**Background**

Welders and sheet-metal workers often have to pinch two sheets together well in from the edge, behind a folded flange. Ordinary short clamps foul the flange, and the other hand is holding the torch or the part. We need a long-reach locking C-clamp: a hand tool that is squeezed shut, stays shut by itself and is freed with one finger. We make hand tools for the trade and expect to sell 20,000 of this size a year.

**Goals**

- Reach at least 220 mm in from the edge of a sheet, past flanges 35 mm high on both faces.
- Land on a ledge 15 mm wide.
- Lock on anything from thin sheet to work 100 mm thick.
- Open at least 90 mm when set for thin sheet, without resetting.
- Hold with 500 N at the tips after the hand lets go. The user must be able to set the force.
- Lock with no more than 300 N from one hand, and release with no more than 100 N from a finger.

**Constraints**

- At most 530 mm long at any setting, to fit a tool-chest drawer.
- At most 25 mm thick over everything, so that clamps can sit close together along a seam.
- At most 1.2 kg.
- Used among weld spatter, grinding dust and damp workshop air; oiled now and then, often dropped.
- It mates with no other equipment.

We have a general metalworking shop with presses, machining, welding, heat treatment and assembly. Outside suppliers offer castings, forgings, mouldings, turned parts, springs, fasteners, plating and painting.

**Design reasoning**

**What 500 N at the end of a long arm does**

The reach sets everything else. I put the tips 281 mm ahead of the moving jaw's pivot, A. The jaw roots take up the last 31 mm, which leaves a throat of 250 mm. The moment at A is 500 N x 281 mm = 140 Nm, and whatever holds the jaw shut works on a far shorter lever.

A plain screw clamp would hold that, but with a 3 mm lead it needs 33 turns to run in from 100 mm, and it needs a hand on the screw. A toggle closes in one squeeze and locks when it passes its dead centre, so I use a toggle between two handles.

The moving handle is pivoted on the jaw root at B, 36.4 mm from A. A link runs from C on that handle back to D in the fixed handle. Locked, the line BD passes 30.6 mm from A, so the toggle carries 140 Nm / 30.6 mm = 4.6 kN. The pivots, link and thread are sized for that.

**Setting gap and force**

The far end of the link has to move to suit the work. A row of notches would be simple, but the tips move about seven times as far as D. Notches 5 mm apart would give steps of some 35 mm, while I estimate that the arms spring only about 9 mm at 500 N. Steps can't set the force, so D rests against an M10 x 1.5 screw. One turn is worth about 10 mm at the tips, and the thread's 3 degree lead angle keeps the setting.

The link leans 28 degrees to the screw. The screw takes 4.6 x cos 28 = 4.1 kN, and the back of the fixed handle takes 2.2 kN sideways. The link's round tail therefore lies in the corner between the two and needs no pin. Lips on the handle's edges and a small peg on the link keep it there.

Backing out 12.5 turns brings the locked gap to 130 mm. The tail then meets the screw's socket, with 10 mm of thread still engaged. Going in, the travel is 1.5 turns past touching; on thin sheet, less than one turn springs the arms to 500 N.

**Past centre, and back again**

C stops 1.2 mm beyond the line BD. The tips part by only 0.3 mm between dead centre and that stop, so little force is lost. The stop is the nose of the release lever, which stands on the moving handle's floor. The work's reaction presses a lug on the link against it.

Pressing the lever's tail rolls the nose along the lug and lifts C back over the line. A spring of 1 mm wire, stretched from 47.5 to 67 mm, pulls with about 44 N, plus any initial tension, and opens the jaw. Opening ends when the moving handle's floor meets the jaw root, with the tips 103 mm apart.

**Arms that are light and still stiff**

A one-piece forged jaw is the obvious alternative. At 8 mm thick it must be about 18 mm deep to be as stiff as a folded channel 22 mm high and 10.8 mm wide in 1.8 mm sheet. That is 144 mm2 of steel against about 87, or 0.11 kg more for each arm, and the clamp would weigh 1.3 kg. So I fold the arms from C45 and forge only the short ends, where the shape is compact and solid.

Each arm is riveted to its root and tip by pairs of 6 mm rivets 16 mm apart. The rear pair carries 118.5 Nm / 16 mm + 250 N = 7.7 kN on its worse rivet, or 136 MPa in double shear. The arm's worst section is at the inner rear hole: 114 Nm on about 275 mm3 gives about 415 MPa at the open edges. Annealed C45 would yield there, so the arms are hardened and tempered after folding, to a yield strength of at least 620 MPa, 1.5 times that stress. This has still to be proved on samples.

The arms' open edges stay at least 43 mm from the jaws' centre line, which clears the flanges.

**Pieces and how they are made**

- **Fixed handle:** 2 mm C45 from a progressive die, folded to a channel 8.5 mm wide inside. Its rear end curls into a round socket tapped M10. The wall beside the thread is 1.25 mm, and 4.1 kN on 44 mm2 gives 93 MPa.
- **Roots and tips:** 42CrMo4, drop forged flat with 5 degrees of draft, ground where they fit and hardened. Before hardening, each tip's pad is milled flat and gets teeth 2 mm apart and 0.8 mm deep. The fixed root is riveted and copper-brazed between the handle's cheeks. Hardening follows, because brazing heat would undo it.
- **Arms:** one progressive die serves both. At 40,000 a year, folding them singly on a brake would mean 80,000 hand-fed bends.
- **Moving handle and release lever:** C45, 2 mm and 1.6 mm, pressed to curved channels and pierced afterwards so that the holes line up. Behind its pin the lever is about 6 mm deep, so that 100 N near the end of its long tail bends it at only about 250 MPa.
- **Link:** 3.5 mm C45, blanked. Taken as 10 mm deep throughout, its least depth, it buckles at 12 kN or more over 77 mm. At 2.5 mm the same sum gives 4.5 kN, which leaves no margin over its load.
- **Rivets:** the arm and pivot rivets are 23MnB4, a cold-heading steel left soft so that the second head spreads without splitting. The link rivet bends more, because the narrow link loads it in the middle: 10.1 Nm, or 475 MPa. It is 42CrMo4 with a hardened skin between the walls and soft ends. Two DC01 spacers centre the link.
- **Screw:** 23MnB4, cold headed, with rolled thread and knurl.
- **Grips:** moulded TPE sleeves, pushed on. The thickest point of the clamp is the fixed grip, at about 22 mm.
- **Bought:** a slotted spring pin, ISO 8752 3 x 14, for the lever.

The steel pieces are nickel plated, 8 micrometres thick, except the blackened spring and the oiled pin.

**Assembly, from the socket outward**

The fixed root is riveted and brazed into its handle, and the pair is tapped, hardened and plated as one. The link's tail goes in ahead of the lips and slides back behind them. The moving root is riveted at A and the spring hooked in. The moving handle, with its lever already pinned, is riveted at B and C. Tips are riveted into arms, then the arms to the roots in a fixture that lines up the tips. Grips, screw and oil come last, and each clamp is locked once on a gauge block.

**Check against the brief**

- **Reach 220 mm past 35 mm flanges:** met on sheet, 250 mm and 43 mm.
- **15 mm ledge:** met without a flange, as the pads are 11.5 mm across. Beside a 35 mm flange it isn't shown: the legs widen upward, so a tip takes up about 14.5 mm, and the 0.5 mm left doesn't cover a drop forging's tolerance. The legs must be made slimmer at the rear.
- **Lock from thin sheet to 100 mm:** the range is met, up to 130 mm. The hold on thick work is to be tested. At 100 mm the moving pad is tilted about 21 degrees and the line between the contacts leans about 10, so smooth, oily work could slip from plain pads and drop. Holding there takes a friction of tan 10 = 0.18, more than oiled steel gives, so both pads have teeth out to their edges. The teeth mark the work. The lower arm also slopes into the throat, so thick work can't go in to full depth. That comes of a jaw that swings on one pivot. The buyer has yet to say how deep thick work must go in, and whether tooth marks are allowed.
- **Open 90 mm:** met, 103 mm with the tips set just to touch and about 99 mm with the screw one turn further in.
- **500 N, held and adjustable:** to be tested, the arms first. At 1.5 times the load the outer fibres of pivots A and B would yield, and the screw's 1.5 turns past touching let the user set that much. Before the clamp goes on sale, those rivets need a hardened skin like the link rivet's.
- **Lock within 300 N:** to be tested; I estimate 215 N oiled and 265 N dry.
- **Release within 100 N:** missed with dry pivots by my estimate, and to be tested. The deep lock and long lift cost force: on a tail that ended with the grip, 65.5 mm from the lever's pin, I estimate 90 N well oiled but about 155 N dry, and oil alone won't last in dust. So the tail runs on past the grip and ends 106 mm from the pin. That makes it 90 x 65.5 / 106 = 56 N oiled and 155 x 65.5 / 106 = 96 N dry, for a finger stroke of about 20 mm at the tail's end. But that is at the very end. With the finger's middle 8 mm short of it, dry pivots take 155 x 65.5 / 98 = 104 N, so the tail must grow to more than 110 mm, and the pivots must still be kept oiled.
- **Length 530 mm:** met, 473 mm shut and about 491 mm with the screw backed out to the widest gap, both to the end of the lever.
- **Thickness 25 mm:** met, about 22 mm.
- **Mass 1.2 kg:** met, 1.09 kg.
- **Spatter, dust, damp and drops:** to be tested. The plastic grips will mark if spatter lands on them. The lever's tail stands out past the grip, where a drop may bend it or free the clamp; if samples do either, it needs a guard on the moving handle.
- **20,000 a year:** the dies and moulds suit it.

The link rivet has the least ductile tail of all the rivets, so I want its set heads inspected on the first samples.

design.py (build123d, millimetres) builds the pieces and their assembly, and ends with product, the parts list, where each made piece names the folder of its shop programs. Its other words: bodies: what moves as one, the first standing still; joins: how the copies of a body hold; joints: a tree, each at 0 in the pose drawn; after: joints that move first; holds_by: the pair that keeps a setting, or hand, or load; flexible: thin and springy; stops: copies that meet at the end of a range; loops: pins that close a linkage; springs: their two ends; order: each copy with the way it comes from, and how far; show: about six seconds of the product at work; stands: false if it is held, hung or bolted down; comes_out: pulls right out; yearly: how many are made in a year; spec: the ratings, loads, sizes and flows of such a product; turn: leaves its place by turning.

FILE: design.py
"""Long-reach locking C-clamp: a toggle linkage that a screw sets and a lever frees."""

from math import atan2, degrees, hypot, pi, radians, sin, tan

from build123d import *


# The jaws' centre line is y = 0, and each piece's middle plane z = 0. Outlines are corners (x, y, radius).
LIFT = 11  # the middle plane above the floor

# Linkage
PIVOT_A = Vector(0, -6.5)  # moving root in the fixed handle
PIVOT_B = Vector(-10, -41.5)  # moving handle on the moving root
PIVOT_C = Vector(18.5, -31.5)  # link in the moving handle
ROOT_RIVET = Vector(-8, 10.5)
HANDLE_ANGLE = -12
HANDLE = Location(PIVOT_A, HANDLE_ANGLE)  # frame of the fixed handle and its grip
SCREW_Y = 15.5  # the screw's axis in that frame
TAIL_X = 91  # the link's tail on that axis, which locks C 1.2 past the line BD
PIVOT_D = (HANDLE * Pos(TAIL_X, SCREW_Y)).position

# Rivets: the shank, and each head's diameter and height
RIVET_D, SMALL_HEAD, LARGE_HEAD = 6, (8.5, 1.8), (10, 2)
TIGHT_HOLE, PIVOT_HOLE = RIVET_D + 0.1, RIVET_D + 0.2

# Arms, about the middle of their rivet line
ARM_T, ARM_R, ARM_GAP = 1.8, 2.7, 7.2
ARM_W = ARM_GAP + 2 * ARM_T
ARM_L, ARM_BACK, ARM_EDGE, ARM_NOTCH = 243, 13, -9, 7.5
ARM_END = [(ARM_L / 2, ARM_EDGE, 1.5), (ARM_L / 2, 6.5, 2.5), (ARM_L / 2 - ARM_NOTCH, 7.2, 1.5)]  # from the open edge to the fold
RIVET_SPAN, RIVET_PITCH, ARM_TILT = 227, 16, 1.5
ARM_HOLES = [(side * x, 0) for side in (-1, 1) for x in (RIVET_SPAN / 2, RIVET_SPAN / 2 - RIVET_PITCH)]
FLIP = Rot(180, 0, 0)
UPPER_ARM = Location((-149.5, 56), ARM_TILT)
LOWER_ARM = FLIP * UPPER_ARM

# Fixed handle, in its own frame: a round-backed channel that tapers to a round socket
SHEET, FOLD_R, CHANNEL = 2, 3, 8.5  # channel and socket are as wide as the tap drill of M10
K = 0.43  # neutral fibre of a fold, in thicknesses
WIDTH, BORE_R = CHANNEL + 2 * SHEET, CHANNEL / 2
BACK_Y = SCREW_Y + WIDTH / 2
FLOOR_X, SOCKET_X, HANDLE_END, THREAD_L = 3, 112, 147, 34  # a straight back that ends in a closed, tapped socket
BELLY_ANGLE, EDGE_Y, LIP_ANGLE, LIP_FADE = 14, 0.5, 63, 15  # the walls' edges curl in to lips, which keep the link's tail
BELLY = Location((SOCKET_X, SCREW_Y), BELLY_ANGLE)  # the lips' axis, which runs into the socket's
LIP_L = (SCREW_Y - EDGE_Y) / sin(radians(BELLY_ANGLE))
LIP_START = (BELLY * Pos(-LIP_L, 0)).position
GUSSET = [(-1.4, 0, 0), (-1.4, -5.5, 0)]  # where lip and socket meet, the curls leave a wedge of the wall flat
TAB_X, TAB_Y, TAB_W, TAB_L = 61, 11.5, 3, 4  # spring tab, lanced from the lower wall where it bends least
TAB_ROOT, TAB_FLAT = TAB_X + SHEET / 2 + FOLD_R, pi / 2 * (FOLD_R + K * SHEET) + TAB_L
CHEEK = [(FLOOR_X, 20.5, 0), (-26, 22, 1.5), (-11, -20, 18), (45.5, EDGE_Y, 30)]
CHEEK_HOLES = [(Vector(0, 0), PIVOT_HOLE), ((HANDLE.inverse() * Pos(ROOT_RIVET)).position, TIGHT_HOLE)]

# Forged jaws
TANG_T, DRAFT, EDGE_R, STOCK = 7, 5, 1.5, 0.3
FIXED_ROOT_T, ROOT_T = CHANNEL - 0.05, CHANNEL - 0.2  # a gap that copper fills, and a running fit
TANG_X, TANG_TOP, TANG_PLAY = RIVET_SPAN / 2 - RIVET_PITCH - 8.5, 9.5, 0.3  # in the arm's frame
TIP_X, TIP_GAP = -281, 0.3  # the tips meet at dead centre, and part by the gap beyond it
TIP_LEG = [(-7, 56, 16), (-5, 2.5, 2), (5, 2.5, 2)]
TIP_TANG = [(-122, ARM_EDGE, 3), (-TANG_X, ARM_EDGE, 2.5), (-TANG_X, TANG_TOP, 2.5), (-114, TANG_TOP, 20)]
PAD_W, PAD_H, PAD_R, PAD_STOCK = 11.5, 6.5, 2.4, 1  # the pad's face is milled flat, deep enough for nearly straight edges
TOOTH_H, TOOTH_PITCH, TOOTH_GAPS = 0.8, 2, 5  # teeth across the face, the outermost at its edges, where tilted work bears
TIP_HOLES = [(UPPER_ARM * Pos(p)).position - Vector(TIP_X, 0) for p in ARM_HOLES[:2]]
ROOT_HOLES = [(UPPER_ARM * Pos(p)).position for p in ARM_HOLES[2:]]
FIXED_ROOT_BACK, FIXED_ROOT_THROAT = [(-13.3, 69.2, 22), (2.7, 24.5, 8)], [(-21.5, 21, 40), (-29.5, 50, 6)]
HEEL_X, NOTCH_X, TONGUE_Y = 10.5, FLOOR_X - 1.6, 16.5  # the root's notch straddles the handle's back
HEEL = [(HEEL_X, 28.4, 4), (HEEL_X, BACK_Y, 2.2), (NOTCH_X, BACK_Y, 1.5), (NOTCH_X, TONGUE_Y, 1.5), (HEEL_X, TONGUE_Y, 2.4), (HEEL_X, 11, 2.4), (-5, 10, 8), (-19, 2, 3)]
MOVING_ROOT = [(-16.5, -69, 20), (-10, -49.5, 4), (-3, -47, 5), (1.5, -29, 20), (4, -19, 20), (12, -4, 7.5), (0, 4.5, 8), (-20.5, -8, 6), (-31, -50, 7)]
SPRING_EYE, EYE_D = Vector(-0.9, -25.7), 3.5  # a little high, so that the coils clear the link's eye
EYE_WEB, GROOVE_L, GROOVE_W, GROOVE_ANGLE = 2.4, 10.5, 3.2, 3  # grooves in which the spring's plain loop swings

# Adjusting screw, ISO metric M10 x 1.5
THREAD_D, PITCH, SCREW_L, HEAD_D, HEAD_H = 10, 1.5, 61.5, 18, 8.5
THREAD_PLAY = 0.12  # off the pitch diameter: rolled to 6e, so that it turns freely in the 6H socket once both are plated
NOSE_D, NOSE_L = 8, 23.5  # screwed in as here, over three turns of the socket's thread are to spare; with the link's tail against the socket, 10 mm still hold

# Moving handle, about B
MOVING_BACK = [(-8, -26, 0), (12, -6, 8), (54, 0.8, 110), (106, -16.5, 300), (156, -25, 0)]
FORK_X = 11.5  # where the floor begins; it stops the opening against the root
MOVING_SIDE = [(-8.5, 4.2, 6.6), (26, 17.7, 45), (70, 7.5, 40), (96, -1.2, 20), (110, -12.6, 25), (145, -20.8, 0), (143.5, -30, 0),
               (FORK_X, -12, 0), (FORK_X, -2.4, 2.5), (-4.5, -9, 6.6)]
LEVER_PIVOT, PIN_D, PIN_L, PIN_WALL, PIN_SLOT = Vector(80, 0.5), 3, 14, 0.6, 0.36  # slotted spring pin ISO 8752; its ends hook the grip

# Toggle link, about C, along the line to D
LINK_T, TAIL_R = 3.5, 3.8
LINK_L, LINK_ANGLE = (PIVOT_D - PIVOT_C).length, degrees(atan2(PIVOT_D.Y - PIVOT_C.Y, PIVOT_D.X - PIVOT_C.X))
LUG = [(18, -5.6, 6), (25.4, -10.1, 32), (35, -12.2, 4)]  # a rocker: the lever's nose rolls along it, first with force and then with speed
LINK_TAIL = [(LINK_L - 2, -5.7, 6), (LINK_L + 8.3, 0.7, TAIL_R), (LINK_L - 2, 4.9, 8)]  # round about D
LINK_SIDE = [(-7, -7.1, 6.5), *LUG, (42, -9.2, 8), *LINK_TAIL, (25, 4, 40), (-7, 7.6, 6.5)]
PEG_AT, PEG_D, PEG_H = (LINK_L - 2.4, -0.4), 4.2, 1.5  # half-sheared peg behind the handle's lip
SPACER_D, SPACER_T = 12, 2.4  # one on each side keeps the link in the middle of its rivet
HARD_L, HARD_DEPTH = CHANNEL, 1  # that rivet's hardened skin between the walls, which bears the link's bending; head and tail stay soft

# Release lever, about its pin
LEVER_T, LEVER_R, LEVER_W, LEVER_HOLE, LEVER_END = 1.6, 2, 8, 3.2, 106  # the tail runs past the grip, for a light finger
TOE_X, TOE_Y, TOE_W, TOE_L = -38, -0.55, CHANNEL - 2 * FOLD_R, 2  # the nose turns down to a toe that stands on the flat of the handle's floor
PADDLE = [(38, 1, LEVER_W), (46, 1, 12.5), (108, -8, 12.5)]  # x, height of the back, width; it falls away to let the fixed grip slide on
LEVER_BACK = [(46, PADDLE[0][1], 0), (25, PADDLE[0][1], 40), (0, 8, 35), (-33, 6.5, 6), (TOE_X - 15, TOE_Y - 21.3, 0)]
LEVER_SIDE = [(TOE_X - 1, 12, 0), (TOE_X - 1, TOE_Y, 0), (TOE_X + TOE_L, TOE_Y, 0), (TOE_X + 5.4, 3.9, 2), (-22, 1.4, 20), (2, -4.2, 8), (15, -4.6, 30), (30, -6, 20),
              (46, -4.7, 20), (60, -6.3, 0), (73, -6.75, 0), (108, -11.3, 0), (108, 12, 0)]  # pressed, it lies along the grip from 60 to 73
TOE_PLAN = [(TOE_X - 1, TOE_W / 2, 0), (TOE_X + TOE_L, TOE_W / 2, 0), (TOE_X + 3 * TOE_L, WIDTH / 2 + 0.5, 0), (LEVER_END, WIDTH / 2 + 0.5, WIDTH / 2)]

SPRING_D, SPRING_WIRE, SPRING_COILS, SPRING_FREE = 6, 1, 36.25, 47.5  # the quarter coil crosses the hooks
SPRING_TAB = (HANDLE * Pos(TAB_X, TAB_Y)).position
SPRING_WAY = (SPRING_TAB - SPRING_EYE).normalized()
SPRING_FROM = SPRING_EYE + SPRING_WAY * (EYE_D / 2 - SPRING_WIRE)
SPRING_TO = SPRING_TAB + SPRING_WAY * (hypot(SHEET, TAB_W) + SPRING_WIRE) / 2
SPRING_L = (SPRING_TO - SPRING_FROM).length

# Fixed grip, in the fixed handle's frame. Rows: x, back, belly, width, radius at the back, radius at the belly
GRIP_FIT = 0.3  # this tight a side
GRIP_W = 18
GRIP_ROWS = [(24, 28.2, -4, 17.5, 7, 3), (43, 23.8, -3, GRIP_W, 7.5, 3), (62, 23, -2, GRIP_W, 7.5, 3), (81, 23, -2, GRIP_W, 7.5, 3), (87, 23, -1, 19.5, 8.5, 5),
             (126, 24.5, 1, 20, 9, 5), (131, 26.5, 1.2, 21.6, 10, 6), (136, 26.4, 2, 21.6, 10, 7), (141, 24.8, 6, 19, 9, 9)]
GRIP_CREASES = (0, 3, 4, 5, 8)  # the rows between which it is smooth
GRIP_SIDE = [(24.5, 35, 0), (29, 10, 40), (46, -3.6, 3), (57, -0.8, 12), (66, -3, 8), (80, -3, 0), (80, -10, 0), (160, -10, 0), (160, 35, 0)]
COLLAR_D, COLLAR_L, GRIP_END, SLOT_W, SLOT_END = 20, 10, 148.5, 8.5, 120
BELLY_X, HOLLOW_END, HOLLOW_Y = 81, 134, 4.5  # the belly is cored out; behind that, the sleeve grips the socket all round
RIBS, RIB_X, RIB_PITCH, RIB_W, RIB_H = 24, 35.5, 3.9, 2.2, 0.9  # the ribbed back is of one moulding with the sleeve
PANEL_AT, PANEL_ANGLE, PANEL_L, PANEL_W, PANEL_R, PANEL_DEPTH = (64, 8.5), 4, 29, 9, 4.2, 0.6
BEVEL_H, BEVEL_ANGLE = 1.5, 72  # round the front edge

# Moving grip, about B
SLEEVE_T, BEAD_H, SLEEVE_ANGLE = 2, 0.6, -15
SLEEVE_SIDE = [(61, -11, 0), (73.5, 8.8, 0), (96.5, 2, 25), (110, -10.8, 28), (149, -19.8, 3.5), (147, -32, 0)]
BEAD_SIDE = [(60, -11, 0), (72.8, 9.4, 0), (75.3, 8.7, 0), (63, -11, 0)]
SLEEVE_FIT, POCKET_X = 0.2, 122  # this tight a side; the handle's end sits in a closed pocket


def profile(corners, plane=Plane.XY):
    """A face from corners (x, y, radius)."""
    area = sum(a[0] * b[1] - a[1] * b[0] for a, b in zip(corners, [*corners[1:], corners[0]]))
    with BuildSketch(plane) as face:
        with BuildLine():
            Polyline([c[:2] for c in (corners if area > 0 else corners[::-1])], close=True)
        make_face()
        for x, y, r in corners:
            if r:
                fillet(face.vertices().sort_by_distance((x, y, 0))[0], r)
    return face.sketch.face()


def placed(frame, corners):
    """Corners given in that frame."""
    return [(*tuple((frame * Pos(x, y)).position)[:2], r) for x, y, r in corners]


def section(x, back, belly, width, back_r, belly_r=0):
    """A rounded section across x."""
    return profile([(back, -width / 2, back_r), (back, width / 2, back_r), (belly, width / 2, belly_r), (belly, -width / 2, belly_r)], Plane.YZ.offset(x))


def drill(points, d):
    """Through holes, in the part that is being built."""
    with Locations(*points):
        Hole(d / 2, 30)


def forging(corners, thick):
    """A flat drop forging, drafted from the parting plane, with round edges."""
    with BuildPart() as blank:
        extrude(profile(corners), thick / 2)
        draft(blank.faces().sort_by(Axis.Z)[1:-1], Plane.XY, DRAFT)
        fillet(blank.edges().group_by(Axis.Z)[-1], EDGE_R)
        mirror(about=Plane.XY)
    return blank.part


def curl(x0, x1, angle):
    """The fixed handle's sheet from x0 to x1, curled about the x axis from +z toward -y."""
    with BuildPart() as sheet:
        with BuildSketch(Plane.XZ):
            with Locations(((x0 + x1) / 2, BORE_R + SHEET / 2)):
                Rectangle(x1 - x0, SHEET)
        revolve(axis=Axis.X, revolution_arc=angle)
    return sheet.part


def channel(back, width, r, deep, inset):
    """The solid form of a pressed channel, to the left of its back line. Inset by the sheet, it is the hollow."""
    with BuildPart() as form:
        with BuildLine() as line:
            FilletPolyline([c[:2] for c in back], radius=[c[2] for c in back[1:-1]])
        start = Plane(line.wire() @ 0, x_dir=line.wire() % 0, z_dir=(0, 0, 1))
        sweep(start.location * section(0, inset, deep, width - 2 * inset, r - inset), line.wire())
    return form.part


def make_arm():
    end = [*ARM_END, (ARM_L / 2 - ARM_NOTCH, ARM_BACK + 1, 0)]
    with BuildPart() as arm:
        extrude(section(0, ARM_BACK, ARM_EDGE, ARM_W, ARM_R + ARM_T), ARM_L / 2, both=True)
        extrude(section(0, ARM_BACK - ARM_T, ARM_EDGE, ARM_GAP, ARM_R), ARM_L / 2, both=True, mode=Mode.SUBTRACT)
        extrude(profile([*end, *[(-x, y, r) for x, y, r in end[::-1]]]), ARM_W, both=True, mode=Mode.INTERSECT)
        drill(ARM_HOLES, TIGHT_HOLE)
    return arm.part


def tip_forging(stock=0):
    """About the middle of the pad's face."""
    pad = [(PAD_W / 2, TIP_GAP / 2 - PAD_STOCK, PAD_R), (PAD_W / 2, PAD_H, PAD_R)]
    with BuildPart() as tip:
        add(forging(TIP_LEG + placed(Pos(-TIP_X, 0) * UPPER_ARM, TIP_TANG), TANG_T + 2 * stock))
        add(forging([*pad, *[(-x, y, r) for x, y, r in pad[::-1]]], PAD_W))
    return tip.part


def make_tip():
    with BuildPart() as tip:
        add(tip_forging())
        split(bisect_by=Plane.ZX.offset(TIP_GAP / 2))
        with Locations(*[((n - (TOOTH_GAPS - 1) / 2) * TOOTH_PITCH, TIP_GAP / 2) for n in range(TOOTH_GAPS)]):
            Box(hypot(TOOTH_H, TOOTH_H), hypot(TOOTH_H, TOOTH_H), 2 * PAD_W, rotation=(0, 0, 45), mode=Mode.SUBTRACT)
        drill(TIP_HOLES, TIGHT_HOLE)
    return tip.part


def root_forging(arm, corners, thick, stock):
    """A jaw root, its tang thinned to enter that arm."""
    tang = placed(arm, [(TANG_X, ARM_EDGE, 2.5), (TANG_X, TANG_TOP, 2.5)])
    x0, x1, y0, y1 = TANG_X - 5, ARM_L / 2 + TANG_PLAY, ARM_EDGE - TANG_PLAY, ARM_BACK + 5
    seat = profile(placed(arm, [(x0, y0, 0), (x1, y0, 0), (x1, y1, 0), (x0, y1, 0)]), Plane.XY.offset(TANG_T / 2 + stock))
    with BuildPart() as root:
        add(forging(tang + corners, thick + 2 * stock))
        step = extrude(seat, 2, taper=-45, mode=Mode.SUBTRACT)
        mirror(step, Plane.XY, mode=Mode.SUBTRACT)
    return root.part


def fixed_root_forging(stock=0):
    return root_forging(UPPER_ARM, FIXED_ROOT_BACK + placed(HANDLE, HEEL) + FIXED_ROOT_THROAT, FIXED_ROOT_T, stock)


def make_fixed_root():
    with BuildPart() as root:
        add(fixed_root_forging())
        drill([*ROOT_HOLES, ROOT_RIVET], TIGHT_HOLE)
    return root.part


def moving_root_forging(stock=0):
    with BuildPart() as root:
        add(root_forging(LOWER_ARM, MOVING_ROOT, ROOT_T, stock))
        with BuildSketch(Plane.XY.offset(EYE_WEB / 2)):
            with Locations(Location(SPRING_EYE, GROOVE_ANGLE) * Pos((GROOVE_L - GROOVE_W) / 2, 0)):
                SlotOverall(GROOVE_L, GROOVE_W)
        groove = extrude(amount=ROOT_T / 2, taper=-2 * DRAFT, mode=Mode.SUBTRACT)
        mirror(groove, Plane.XY, mode=Mode.SUBTRACT)
    return root.part


def make_moving_root():
    with BuildPart() as root:
        add(moving_root_forging())
        drill([(p.X, -p.Y) for p in ROOT_HOLES], TIGHT_HOLE)
        drill([PIVOT_A, PIVOT_B], PIVOT_HOLE)
        drill([SPRING_EYE], EYE_D)
    return root.part


def make_fixed_handle():
    wall = [*CHEEK, (LIP_START.X, EDGE_Y, 0), *placed(BELLY, GUSSET), (SOCKET_X, SCREW_Y, 0), (FLOOR_X, SCREW_Y, 0)]
    lip = Pos(0, SCREW_Y) * curl(SOCKET_X, HANDLE_END, LIP_ANGLE).faces().sort_by(Axis.X)[0]
    with BuildPart() as handle:
        extrude(lip, LIP_L + 1, dir=LIP_START - BELLY.position)
        for share in (-0.25, 0.1, 0.4, 0.7, 1.1):  # the lip's edge winds in from the wall's plane
            with BuildSketch(Plane(BELLY * Pos(share * LIP_FADE - LIP_L, 0) * Rot(share * LIP_ANGLE, 0, 0) * Plane.YZ.location)):
                with Locations((0, 1)):
                    Rectangle(CHANNEL, CHANNEL, align=(Align.MAX, Align.MIN))
        loft(mode=Mode.SUBTRACT)
        extrude(profile(wall, Plane.XY.offset(BORE_R)), SHEET)
        mirror(about=Plane.XY)
        with Locations(Pos(0, SCREW_Y) * FLIP):
            add(curl(FLOOR_X + 0.1, SOCKET_X, 180))  # back
            add(curl(SOCKET_X, HANDLE_END, 360))  # socket
        with Locations((TAB_ROOT - TAB_FLAT / 2, TAB_Y, -(WIDTH - SHEET) / 2)):
            Box(TAB_FLAT, TAB_W, SHEET, mode=Mode.SUBTRACT)
        with BuildSketch(Plane((TAB_ROOT, TAB_Y - TAB_W / 2, -BORE_R), (-1, 0, 0), (0, 1, 0))):  # spring tab
            with BuildLine():
                turn = CenterArc((0, FOLD_R), FOLD_R, -90, 90)
                PolarLine(turn @ 1, TAB_L, 90)
                offset(amount=SHEET, side=Side.RIGHT)
            make_face()
        extrude(amount=TAB_W, dir=(0, 1, 0))
        for point, d in CHEEK_HOLES:
            drill([point], d)
        with Locations(Plane.YZ.offset(HANDLE_END) * Pos(SCREW_Y, 0)):
            Hole(THREAD_D / 2, THREAD_L)
    return handle.part


def moving_form(inset=0):
    return channel(MOVING_BACK, WIDTH, FOLD_R + SHEET, 60, inset)


def make_moving_handle():
    with BuildPart() as handle:
        add(moving_form())
        extrude(profile(MOVING_SIDE), WIDTH, both=True, mode=Mode.INTERSECT)
        add(moving_form(SHEET), mode=Mode.SUBTRACT)
        drill([(0, 0), PIVOT_C - PIVOT_B], PIVOT_HOLE)
        drill([LEVER_PIVOT], PIN_D)
    return handle.part


def make_link():
    with BuildPart() as link:
        extrude(profile(LINK_SIDE), LINK_T / 2, both=True)
        drill([(0, 0)], PIVOT_HOLE)
        with Locations((*PEG_AT, (LINK_T + PEG_H) / 2)):
            Cylinder(PEG_D / 2, PEG_H)
        with Locations((*PEG_AT, (PEG_H - LINK_T) / 2)):
            Cylinder(PEG_D / 2, PEG_H, mode=Mode.SUBTRACT)
    return link.part


def make_link_spacer():
    with BuildPart() as spacer:
        Cylinder(SPACER_D / 2, SPACER_T)
        Hole(PIVOT_HOLE / 2)
    return spacer.part


def lever_form(inset=0):
    """The lever's solid form. Inset by the sheet, it is the hollow."""
    r, deep = LEVER_R + LEVER_T - inset, LEVER_BACK[-1][1]
    side = profile([*LEVER_BACK, (LEVER_BACK[0][0], deep, 0)])
    with BuildPart() as form:
        extrude(offset(side, -inset) if inset else side, LEVER_W / 2 - inset, both=True)
        fillet([edge for edge in form.edges().filter_by(Plane.XY) if edge.center().Y > 0.45 * deep], r)
        split(bisect_by=Plane.YZ.offset(PADDLE[0][0]), keep=Keep.BOTTOM)
        loft([section(x, y - inset, deep + inset, width - 2 * inset, r) for x, y, width in PADDLE], ruled=True)
    return form.part


def make_lever():
    with BuildPart() as lever:
        add(lever_form())
        extrude(profile(LEVER_SIDE), WIDTH, both=True, mode=Mode.INTERSECT)
        extrude(profile([*TOE_PLAN, *[(x, -z, r) for x, z, r in TOE_PLAN[::-1]]], Plane.XZ), 20, both=True, mode=Mode.INTERSECT)
        add(lever_form(LEVER_T), mode=Mode.SUBTRACT)
        drill([(0, 0)], LEVER_HOLE)
    return lever.part


def make_lever_pin():
    with BuildPart() as pin:
        Cylinder(PIN_D / 2, PIN_L)
        chamfer(pin.edges().filter_by(GeomType.CIRCLE), PIN_WALL, PIN_WALL / 2)
        Hole(PIN_D / 2 - PIN_WALL)
        with Locations((0, -PIN_D / 2, 0)):
            Box(PIN_SLOT, PIN_D, PIN_L, mode=Mode.SUBTRACT)
    return pin.part

def screw_side(shank_r):
    """Corners (r, z, radius) from the nose at z = 0 to the knurled head."""
    return [(0, 0, 0), (NOSE_D / 2, 0, 0.5), (NOSE_D / 2, NOSE_L - 2, 0), (shank_r, NOSE_L - THREAD_D + 2 * shank_r, 0), (shank_r, SCREW_L, 0.3),
            (HEAD_D / 2, SCREW_L, 1), (HEAD_D / 2, SCREW_L + HEAD_H, 1.5), (0, SCREW_L + HEAD_H, 0)]


def make_screw():
    with BuildPart() as screw:
        revolve(profile(screw_side(THREAD_D / 2), Plane.XZ), Axis.Z)
    return screw.part


def set_rivet(size, grip):
    """As set, with a dome at each end."""
    head, high = size
    with BuildPart() as rivet:
        with BuildSketch(Plane.XZ):
            with BuildLine():
                Polyline((0, grip / 2 + high), (0, 0), (RIVET_D / 2, 0), (RIVET_D / 2, grip / 2), (head / 2, grip / 2))
                TangentArc((0, grip / 2 + high), (head / 2, grip / 2), tangent=(1, 0))
            make_face()
        revolve(axis=Axis.Z)
        mirror(about=Plane.XY)
    return rivet.part


def make_arm_rivet():
    return set_rivet(SMALL_HEAD, ARM_W)


def make_link_rivet():
    return set_rivet(SMALL_HEAD, WIDTH)


def make_pivot_rivet():
    return set_rivet(LARGE_HEAD, WIDTH)


def make_root_rivet():
    return set_rivet(LARGE_HEAD, WIDTH)

def make_spring():
    with BuildPart() as spring:
        with Locations((0, 0, SPRING_L / 2)):
            Cylinder(SPRING_D / 2, SPRING_L - 2 * (SPRING_D - SPRING_WIRE))
            Hole(SPRING_D / 2 - SPRING_WIRE)
        with Locations(Plane.XZ * Pos(0, SPRING_D / 2), Plane.YZ * Pos(0, SPRING_L - SPRING_D / 2)):
            Torus((SPRING_D - SPRING_WIRE) / 2, SPRING_WIRE / 2)
    return spring.part


def fixed_grip_outside():
    with BuildPart() as rib:
        extrude(section(0, RIB_H, -14, GRIP_W - 1, 7, 3), RIB_W / 2, both=True)
        fillet(rib.edges().filter_by(Axis.X, reverse=True), RIB_H)
    with BuildPart() as grip:
        for first, last in zip(GRIP_CREASES, GRIP_CREASES[1:]):
            loft([section(*row) for row in GRIP_ROWS[first:last + 1]])
        crests = [grip.part.find_intersection_points(Axis((RIB_X + k * RIB_PITCH, 40, 0), (0, -1, 0)))[0][0] for k in range(RIBS)]
        with Locations(Plane.YZ.offset(GRIP_END - COLLAR_L / 2) * Pos(SCREW_Y, 0)):
            Cylinder(COLLAR_D / 2, COLLAR_L)
        fillet(grip.edges().group_by(Axis.X)[-1], 1)
        with Locations(crests):
            add(rib.part)
        extrude(profile(GRIP_SIDE), GRIP_W, both=True, mode=Mode.INTERSECT)
        ahead = profile([*GRIP_SIDE[:2], (*GRIP_SIDE[2][:2], 0), (0, -20, 0), (0, 35, 0)], Plane.XY.offset(GRIP_W / 2 - BEVEL_H))
        bevel = extrude(ahead, 2, taper=-BEVEL_ANGLE, mode=Mode.SUBTRACT)
        mirror(bevel, Plane.XY, mode=Mode.SUBTRACT)
        with BuildSketch(Plane.XY.offset(GRIP_W / 2 - PANEL_DEPTH)):
            with Locations(Location(PANEL_AT, PANEL_ANGLE)):
                RectangleRounded(PANEL_L, PANEL_W, PANEL_R)
        panel = extrude(amount=2, taper=-20, mode=Mode.SUBTRACT)
        mirror(panel, Plane.XY, mode=Mode.SUBTRACT)
    return grip.part


def fixed_grip_core():
    """The room for the handle, the link's slot and the screw's hole. Its tapered belly leads the handle in."""
    r, below = WIDTH / 2 - GRIP_FIT, -8
    with BuildPart() as core:
        with Locations(Plane.YZ * Pos(SCREW_Y, 0)):
            Cylinder(r, HANDLE_END, align=(Align.CENTER, Align.CENTER, Align.MIN))
            Cylinder(THREAD_D / 2 + 0.5, HANDLE_END + COLLAR_L, align=(Align.CENTER, Align.CENTER, Align.MIN))
        with Locations(BELLY * Plane.YZ.location):
            Cylinder(r, LIP_L, align=(Align.CENTER, Align.CENTER, Align.MAX))
        belly_y = SCREW_Y - (SOCKET_X - BELLY_X) * tan(radians(BELLY_ANGLE))
        extrude(profile([(0, SCREW_Y, 0), (0, below, 0), (BELLY_X, below, 0), (BELLY_X, belly_y, 0), (SOCKET_X, SCREW_Y, 0)]), r, both=True)
        extrude(section(0, SCREW_Y, below, SLOT_W, 0), SLOT_END)
        extrude(section(0, SCREW_Y, HOLLOW_Y, 2 * r, 0, 3), HOLLOW_END)
    return core.part


def make_fixed_grip():
    with BuildPart() as grip:
        add(fixed_grip_outside())
        add(fixed_grip_core(), mode=Mode.SUBTRACT)
    return grip.part


def moving_grip_outside():
    with BuildPart() as bead:
        add(moving_form(-SLEEVE_T - BEAD_H))
        extrude(profile(BEAD_SIDE), WIDTH, both=True, mode=Mode.INTERSECT)
    with BuildPart() as grip:
        add(moving_form(-SLEEVE_T))
        extrude(profile(SLEEVE_SIDE), WIDTH, both=True, mode=Mode.INTERSECT)
        belly = grip.faces().sort_by(Axis.Y)[-1]
        fillet(belly.edges().sort_by(Axis.Z)[::3], SLEEVE_T)
        add(bead.part)
    return grip.part


def moving_grip_core():
    """The room for the handle and the pin's ends, and the lever's window."""
    with BuildPart() as core:
        extrude(profile(MOVING_SIDE), WIDTH, both=True)
        extrude(section(0, 20, -25, CHANNEL, 0), POCKET_X)
        add(moving_form(SLEEVE_FIT), mode=Mode.INTERSECT)
        with Locations(LEVER_PIVOT):
            Cylinder(PIN_D / 2 + SLEEVE_FIT, PIN_L)
    return core.part


def make_moving_grip():
    with BuildPart() as grip:
        add(moving_grip_outside())
        add(moving_grip_core(), mode=Mode.SUBTRACT)
    return grip.part


if __name__ == "__main__":
    up = Pos(0, 0, LIFT)
    arm, tip, arm_rivet, pivot_rivet = make_arm(), make_tip(), make_arm_rivet(), make_pivot_rivet()
    assembly = Compound(children=[
        up * HANDLE * make_fixed_handle(),  # Fixed handle-1
        up * make_fixed_root(),  # Fixed root-1
        up * make_moving_root(),  # Moving root-1
        up * UPPER_ARM * arm,  # Arm-1
        up * LOWER_ARM * arm,  # Arm-2
        up * Pos(TIP_X, 0) * tip,  # Tip-1
        up * FLIP * Pos(TIP_X, 0) * tip,  # Tip-2
        *[up * Pos((frame * Pos(p)).position) * arm_rivet for frame in (UPPER_ARM, LOWER_ARM) for p in ARM_HOLES],  # Arm rivet
        up * Pos(ROOT_RIVET) * make_root_rivet(),  # Root rivet-1
        *[up * Pos(p) * pivot_rivet for p in (PIVOT_A, PIVOT_B)],  # Pivot rivet
        up * Pos(PIVOT_B) * make_moving_handle(),  # Moving handle-1
        up * Location(PIVOT_C, LINK_ANGLE) * make_link(),  # Toggle link-1
        *[up * Pos(PIVOT_C) * Pos(0, 0, side * (CHANNEL + LINK_T) / 4) * make_link_spacer() for side in (-1, 1)],  # Link spacer
        up * Pos(PIVOT_C) * make_link_rivet(),  # Link rivet-1
        up * Pos(PIVOT_B + LEVER_PIVOT) * make_lever(),  # Release lever-1
        up * Pos(PIVOT_B + LEVER_PIVOT) * make_lever_pin(),  # Lever pin-1
        up * HANDLE * Location((TAIL_X + TAIL_R, SCREW_Y, 0), (0, 90, 0)) * make_screw(),  # Adjusting screw-1
        up * Plane(SPRING_FROM, (0, 0, 1), SPRING_WAY).location * make_spring(),  # Spring-1
        up * HANDLE * make_fixed_grip(),  # Fixed grip-1
        up * Pos(PIVOT_B) * make_moving_grip(),  # Moving grip-1
    ])


def at(point):
    return [point.X, point.Y, LIFT]


def made(name, material, finish="nickel", **more):
    return {name: {"folder": name.lower().replace(" ", "_"), "material": material, "finish": finish, **more}}


def copies(name, *numbers):
    return [f"{name}-{n}" for n in numbers]


def put(names, way, travel):
    return {"put": names, "from": list(way), "travel": travel}


Z, REAR = (0, 0, 1), Vector(1, 0).rotate(Axis.Z, HANDLE_ANGLE)
RED, M10 = "#d8231a plastic", {"d": THREAD_D, "pitch": PITCH}
OPEN, AJAR, UNLOCKED = -66, -30, -11  # the toggle wide open, eased for setting the screw, and as far as the lever lifts it
PRESSED = -11  # the lever on the grip
TURNS_IN, TURNS_WIDE, TURNS_OUT = 1.5, 12.5, 19.5  # from where the tips just meet: to spring the arms, until the link's tail meets the socket, and off the thread
TIP_FORCE = 500  # newtons

product = {
    "name": "Long-reach locking C-clamp, 470 mm",
    "yearly": 20000,
    "pieces": {
        **made("Fixed handle", "steel C45", threads=[{**M10, "male": False, "from": [HANDLE_END, SCREW_Y, 0], "to": [HANDLE_END - THREAD_L, SCREW_Y, 0]}]),
        **made("Fixed root", "alloy steel 42CrMo4"),
        **made("Moving root", "alloy steel 42CrMo4"),
        **made("Tip", "alloy steel 42CrMo4"),
        **made("Arm", "steel C45"),
        **made("Moving handle", "steel C45"),
        **made("Toggle link", "steel C45"),
        **made("Release lever", "steel C45"),
        **made("Adjusting screw", "bolt steel 23MnB4", threads=[{**M10, "male": True, "from": [0, 0, NOSE_L], "to": [0, 0, SCREW_L - PITCH]}]),
        **made("Arm rivet", "bolt steel 23MnB4", set=True),
        **made("Root rivet", "cold-heading steel C10C", set=True),
        **made("Pivot rivet", "bolt steel 23MnB4", set=True),
        **made("Link rivet", "alloy steel 42CrMo4", set=True),
        **made("Link spacer", "steel DC01"),
        **made("Spring", "spring steel", "blackened steel"),
        **made("Fixed grip", "TPE", RED),
        **made("Moving grip", "TPE", RED),
        "Lever pin": {"bought": "slotted spring pin ISO 8752 3 x 14, heavy duty, 6.32 kN", "material": "spring steel", "finish": "oiled spring steel",
                      "grams": 0.5, "flexible": True},  # drawn as fitted; free, it is 3.3 to 3.5 across
    },
    "bodies": {
        "frame": ["Fixed handle-1"],
        "jaw": ["Moving root-1", "Arm-2", "Tip-2", *copies("Arm rivet", 5, 6, 7, 8)],
        "handle": ["Moving handle-1", "Pivot rivet-2", "Link rivet-1", *copies("Link spacer", 1, 2), "Lever pin-1", "Moving grip-1"],
        "link": ["Toggle link-1"],
        "lever": ["Release lever-1"],
        "screw": ["Adjusting screw-1"],
    },
    "joins": [
        ["Root rivet-1", "Fixed handle-1", "stake"],  # set tight, it draws the cheeks onto the root and holds it in the furnace
        ["Fixed root-1", "Fixed handle-1", "braze"],  # copper, between the cheeks, before hardening
        *[[f"Arm rivet-{n + 1}", f"Arm-{n // 4 + 1}", "stake"] for n in range(8)],
        ["Pivot rivet-1", "Fixed handle-1", "stake"],  # pivots are spun over to a stop, stay free, and are oiled
        ["Pivot rivet-2", "Moving handle-1", "stake"],
        ["Link rivet-1", "Moving handle-1", "stake"],
        ["Lever pin-1", "Moving handle-1", "press"],
        ["Fixed grip-1", "Fixed handle-1", "press"],
        ["Moving grip-1", "Moving handle-1", "press"],  # it also snaps over the ends of the lever pin
    ],
    "joints": [
        {"name": "adjust", "type": "screw", "on": "frame", "moves": "screw", "at": at(PIVOT_D), "axis": list(REAR), "pitch": PITCH,
         "range": [-360 * TURNS_IN, 360 * TURNS_OUT], "after": {"toggle": AJAR}, "comes_out": True},  # it turns whenever the jaws carry no load
        {"name": "tail", "type": "turn-slide", "on": "frame", "moves": "link", "at": at(PIVOT_D), "axis": list(REAR), "about": Z,
         "range": {"slide": [-TURNS_IN * PITCH, TURNS_WIDE * PITCH], "turn": [-5, 22]}},  # jaws pushed shut slide it on to the spring tab
        {"name": "toggle", "type": "hinge", "on": "link", "moves": "handle", "at": at(PIVOT_C), "axis": Z,
         "range": [OPEN, 0], "after": {"adjust": 0},  # it works at every setting, and opens less far at wide ones
         "holds_by": ["Toggle link-1", "Release lever-1"]},  # past centre, the work presses the lug on the lever's nose
        {"name": "jaw", "type": "hinge", "on": "frame", "moves": "jaw", "at": at(PIVOT_A), "axis": Z},
        {"name": "release", "type": "hinge", "on": "handle", "moves": "lever", "at": at(PIVOT_B + LEVER_PIVOT), "axis": Z,
         "range": [PRESSED, 0], "after": {"toggle": UNLOCKED}, "holds_by": "hand"},  # its nose is what lifts the toggle so far
    ],
    "loops": [
        {"between": ["handle", "jaw"], "at": at(PIVOT_B), "axis": Z},
        {"between": ["link", "screw"], "type": "ball", "at": at(PIVOT_D)},
    ],
    "stops": [
        {"joint": "tail.slide", "at": TURNS_WIDE * PITCH, "between": ["Toggle link-1", "Fixed handle-1"]},
        {"joint": "toggle", "at": 0, "between": ["Toggle link-1", "Release lever-1"]},
        {"joint": "toggle", "at": OPEN, "between": ["Moving handle-1", "Moving root-1"]},
        {"joint": "release", "at": 0, "between": ["Release lever-1", "Moving handle-1"]},
        {"joint": "release", "at": PRESSED, "between": ["Release lever-1", "Moving grip-1"]},
    ],
    "springs": [{"copy": "Spring-1", "from": ["jaw", at(SPRING_FROM)], "to": ["frame", at(SPRING_TO)]}],
    "order": [
        {"put": ["Fixed handle-1"]},
        put(["Fixed root-1"], -REAR, 50),
        put(["Root rivet-1"], Z, 25),
        put(["Toggle link-1"], -REAR.rotate(Axis.Z, 20), 60),  # its tail goes in ahead of the lips
        put(["Moving root-1"], (-0.5, -1, 0), 45),
        put(["Pivot rivet-1"], Z, 25),
        put(["Spring-1"], (0, -1, 0), 60),  # hooked into the eye, then stretched until its open hook drops behind the tab
        put(["Link spacer-1"], (0, 0, -1), 20),
        put(["Link spacer-2"], Z, 20),
        {"group": "handle", "steps": [{"put": ["Moving handle-1"]}, put(["Release lever-1"], (0, 1, 0), 30), put(["Lever pin-1"], Z, 20)]},
        put(["@handle"], (0.3, -1, 0), 40),
        put(["Pivot rivet-2", "Link rivet-1"], Z, 25),
        {"group": "upper arm", "steps": [{"put": ["Arm-1"]}, put(["Tip-1"], (0, -1, 0), 30), put(copies("Arm rivet", 1, 2), Z, 25)]},
        put(["@upper arm"], (0, 1, 0), 30),
        put(copies("Arm rivet", 3, 4), Z, 25),
        {"group": "lower arm", "steps": [{"put": ["Arm-2"]}, put(["Tip-2"], (0, 1, 0), 30), put(copies("Arm rivet", 5, 6), Z, 25)]},
        put(["@lower arm"], (0, -1, 0), 30),
        put(copies("Arm rivet", 7, 8), Z, 25),
        put(["Moving grip-1"], Vector(1, 0).rotate(Axis.Z, SLEEVE_ANGLE), 130),  # under the lever's tail
        put(["Fixed grip-1"], REAR, 130),
        put(["Adjusting screw-1"], REAR, 60),
    ],
    "show": [
        {"move": {"release": PRESSED, "toggle": UNLOCKED, "adjust": 0}, "seconds": 0.8},
        {"move": {"toggle": OPEN, "adjust": 0}, "seconds": 1},
        {"move": {"release": 0, "toggle": AJAR, "adjust": 0}, "seconds": 0.6},
        {"move": {"adjust": 360 * 10, "toggle": AJAR}, "seconds": 1.5},
        {"move": {"adjust": 0, "toggle": AJAR}, "seconds": 1.3},
        {"move": {"toggle": 0, "adjust": 0}, "seconds": 0.8},
    ],
    "stands": False,  # a hand tool
    "spec": {
        "size": [464, 144, 22],  # 473 from the tip's corner to the lever's end
        "grams": 1090,
        "loads": [{"on": f"Tip-{n}", "newtons": TIP_FORCE, "way": [0, way, 0], "at": [TIP_X, 0, LIFT]} for n, way in ((1, 1), (2, -1))],
        "work": [{"drive": "toggle", "by": "hand", "out": "jaw", "travel": 21}],  # the tip force builds up only near dead centre, for about 200 N by hand
    },
}
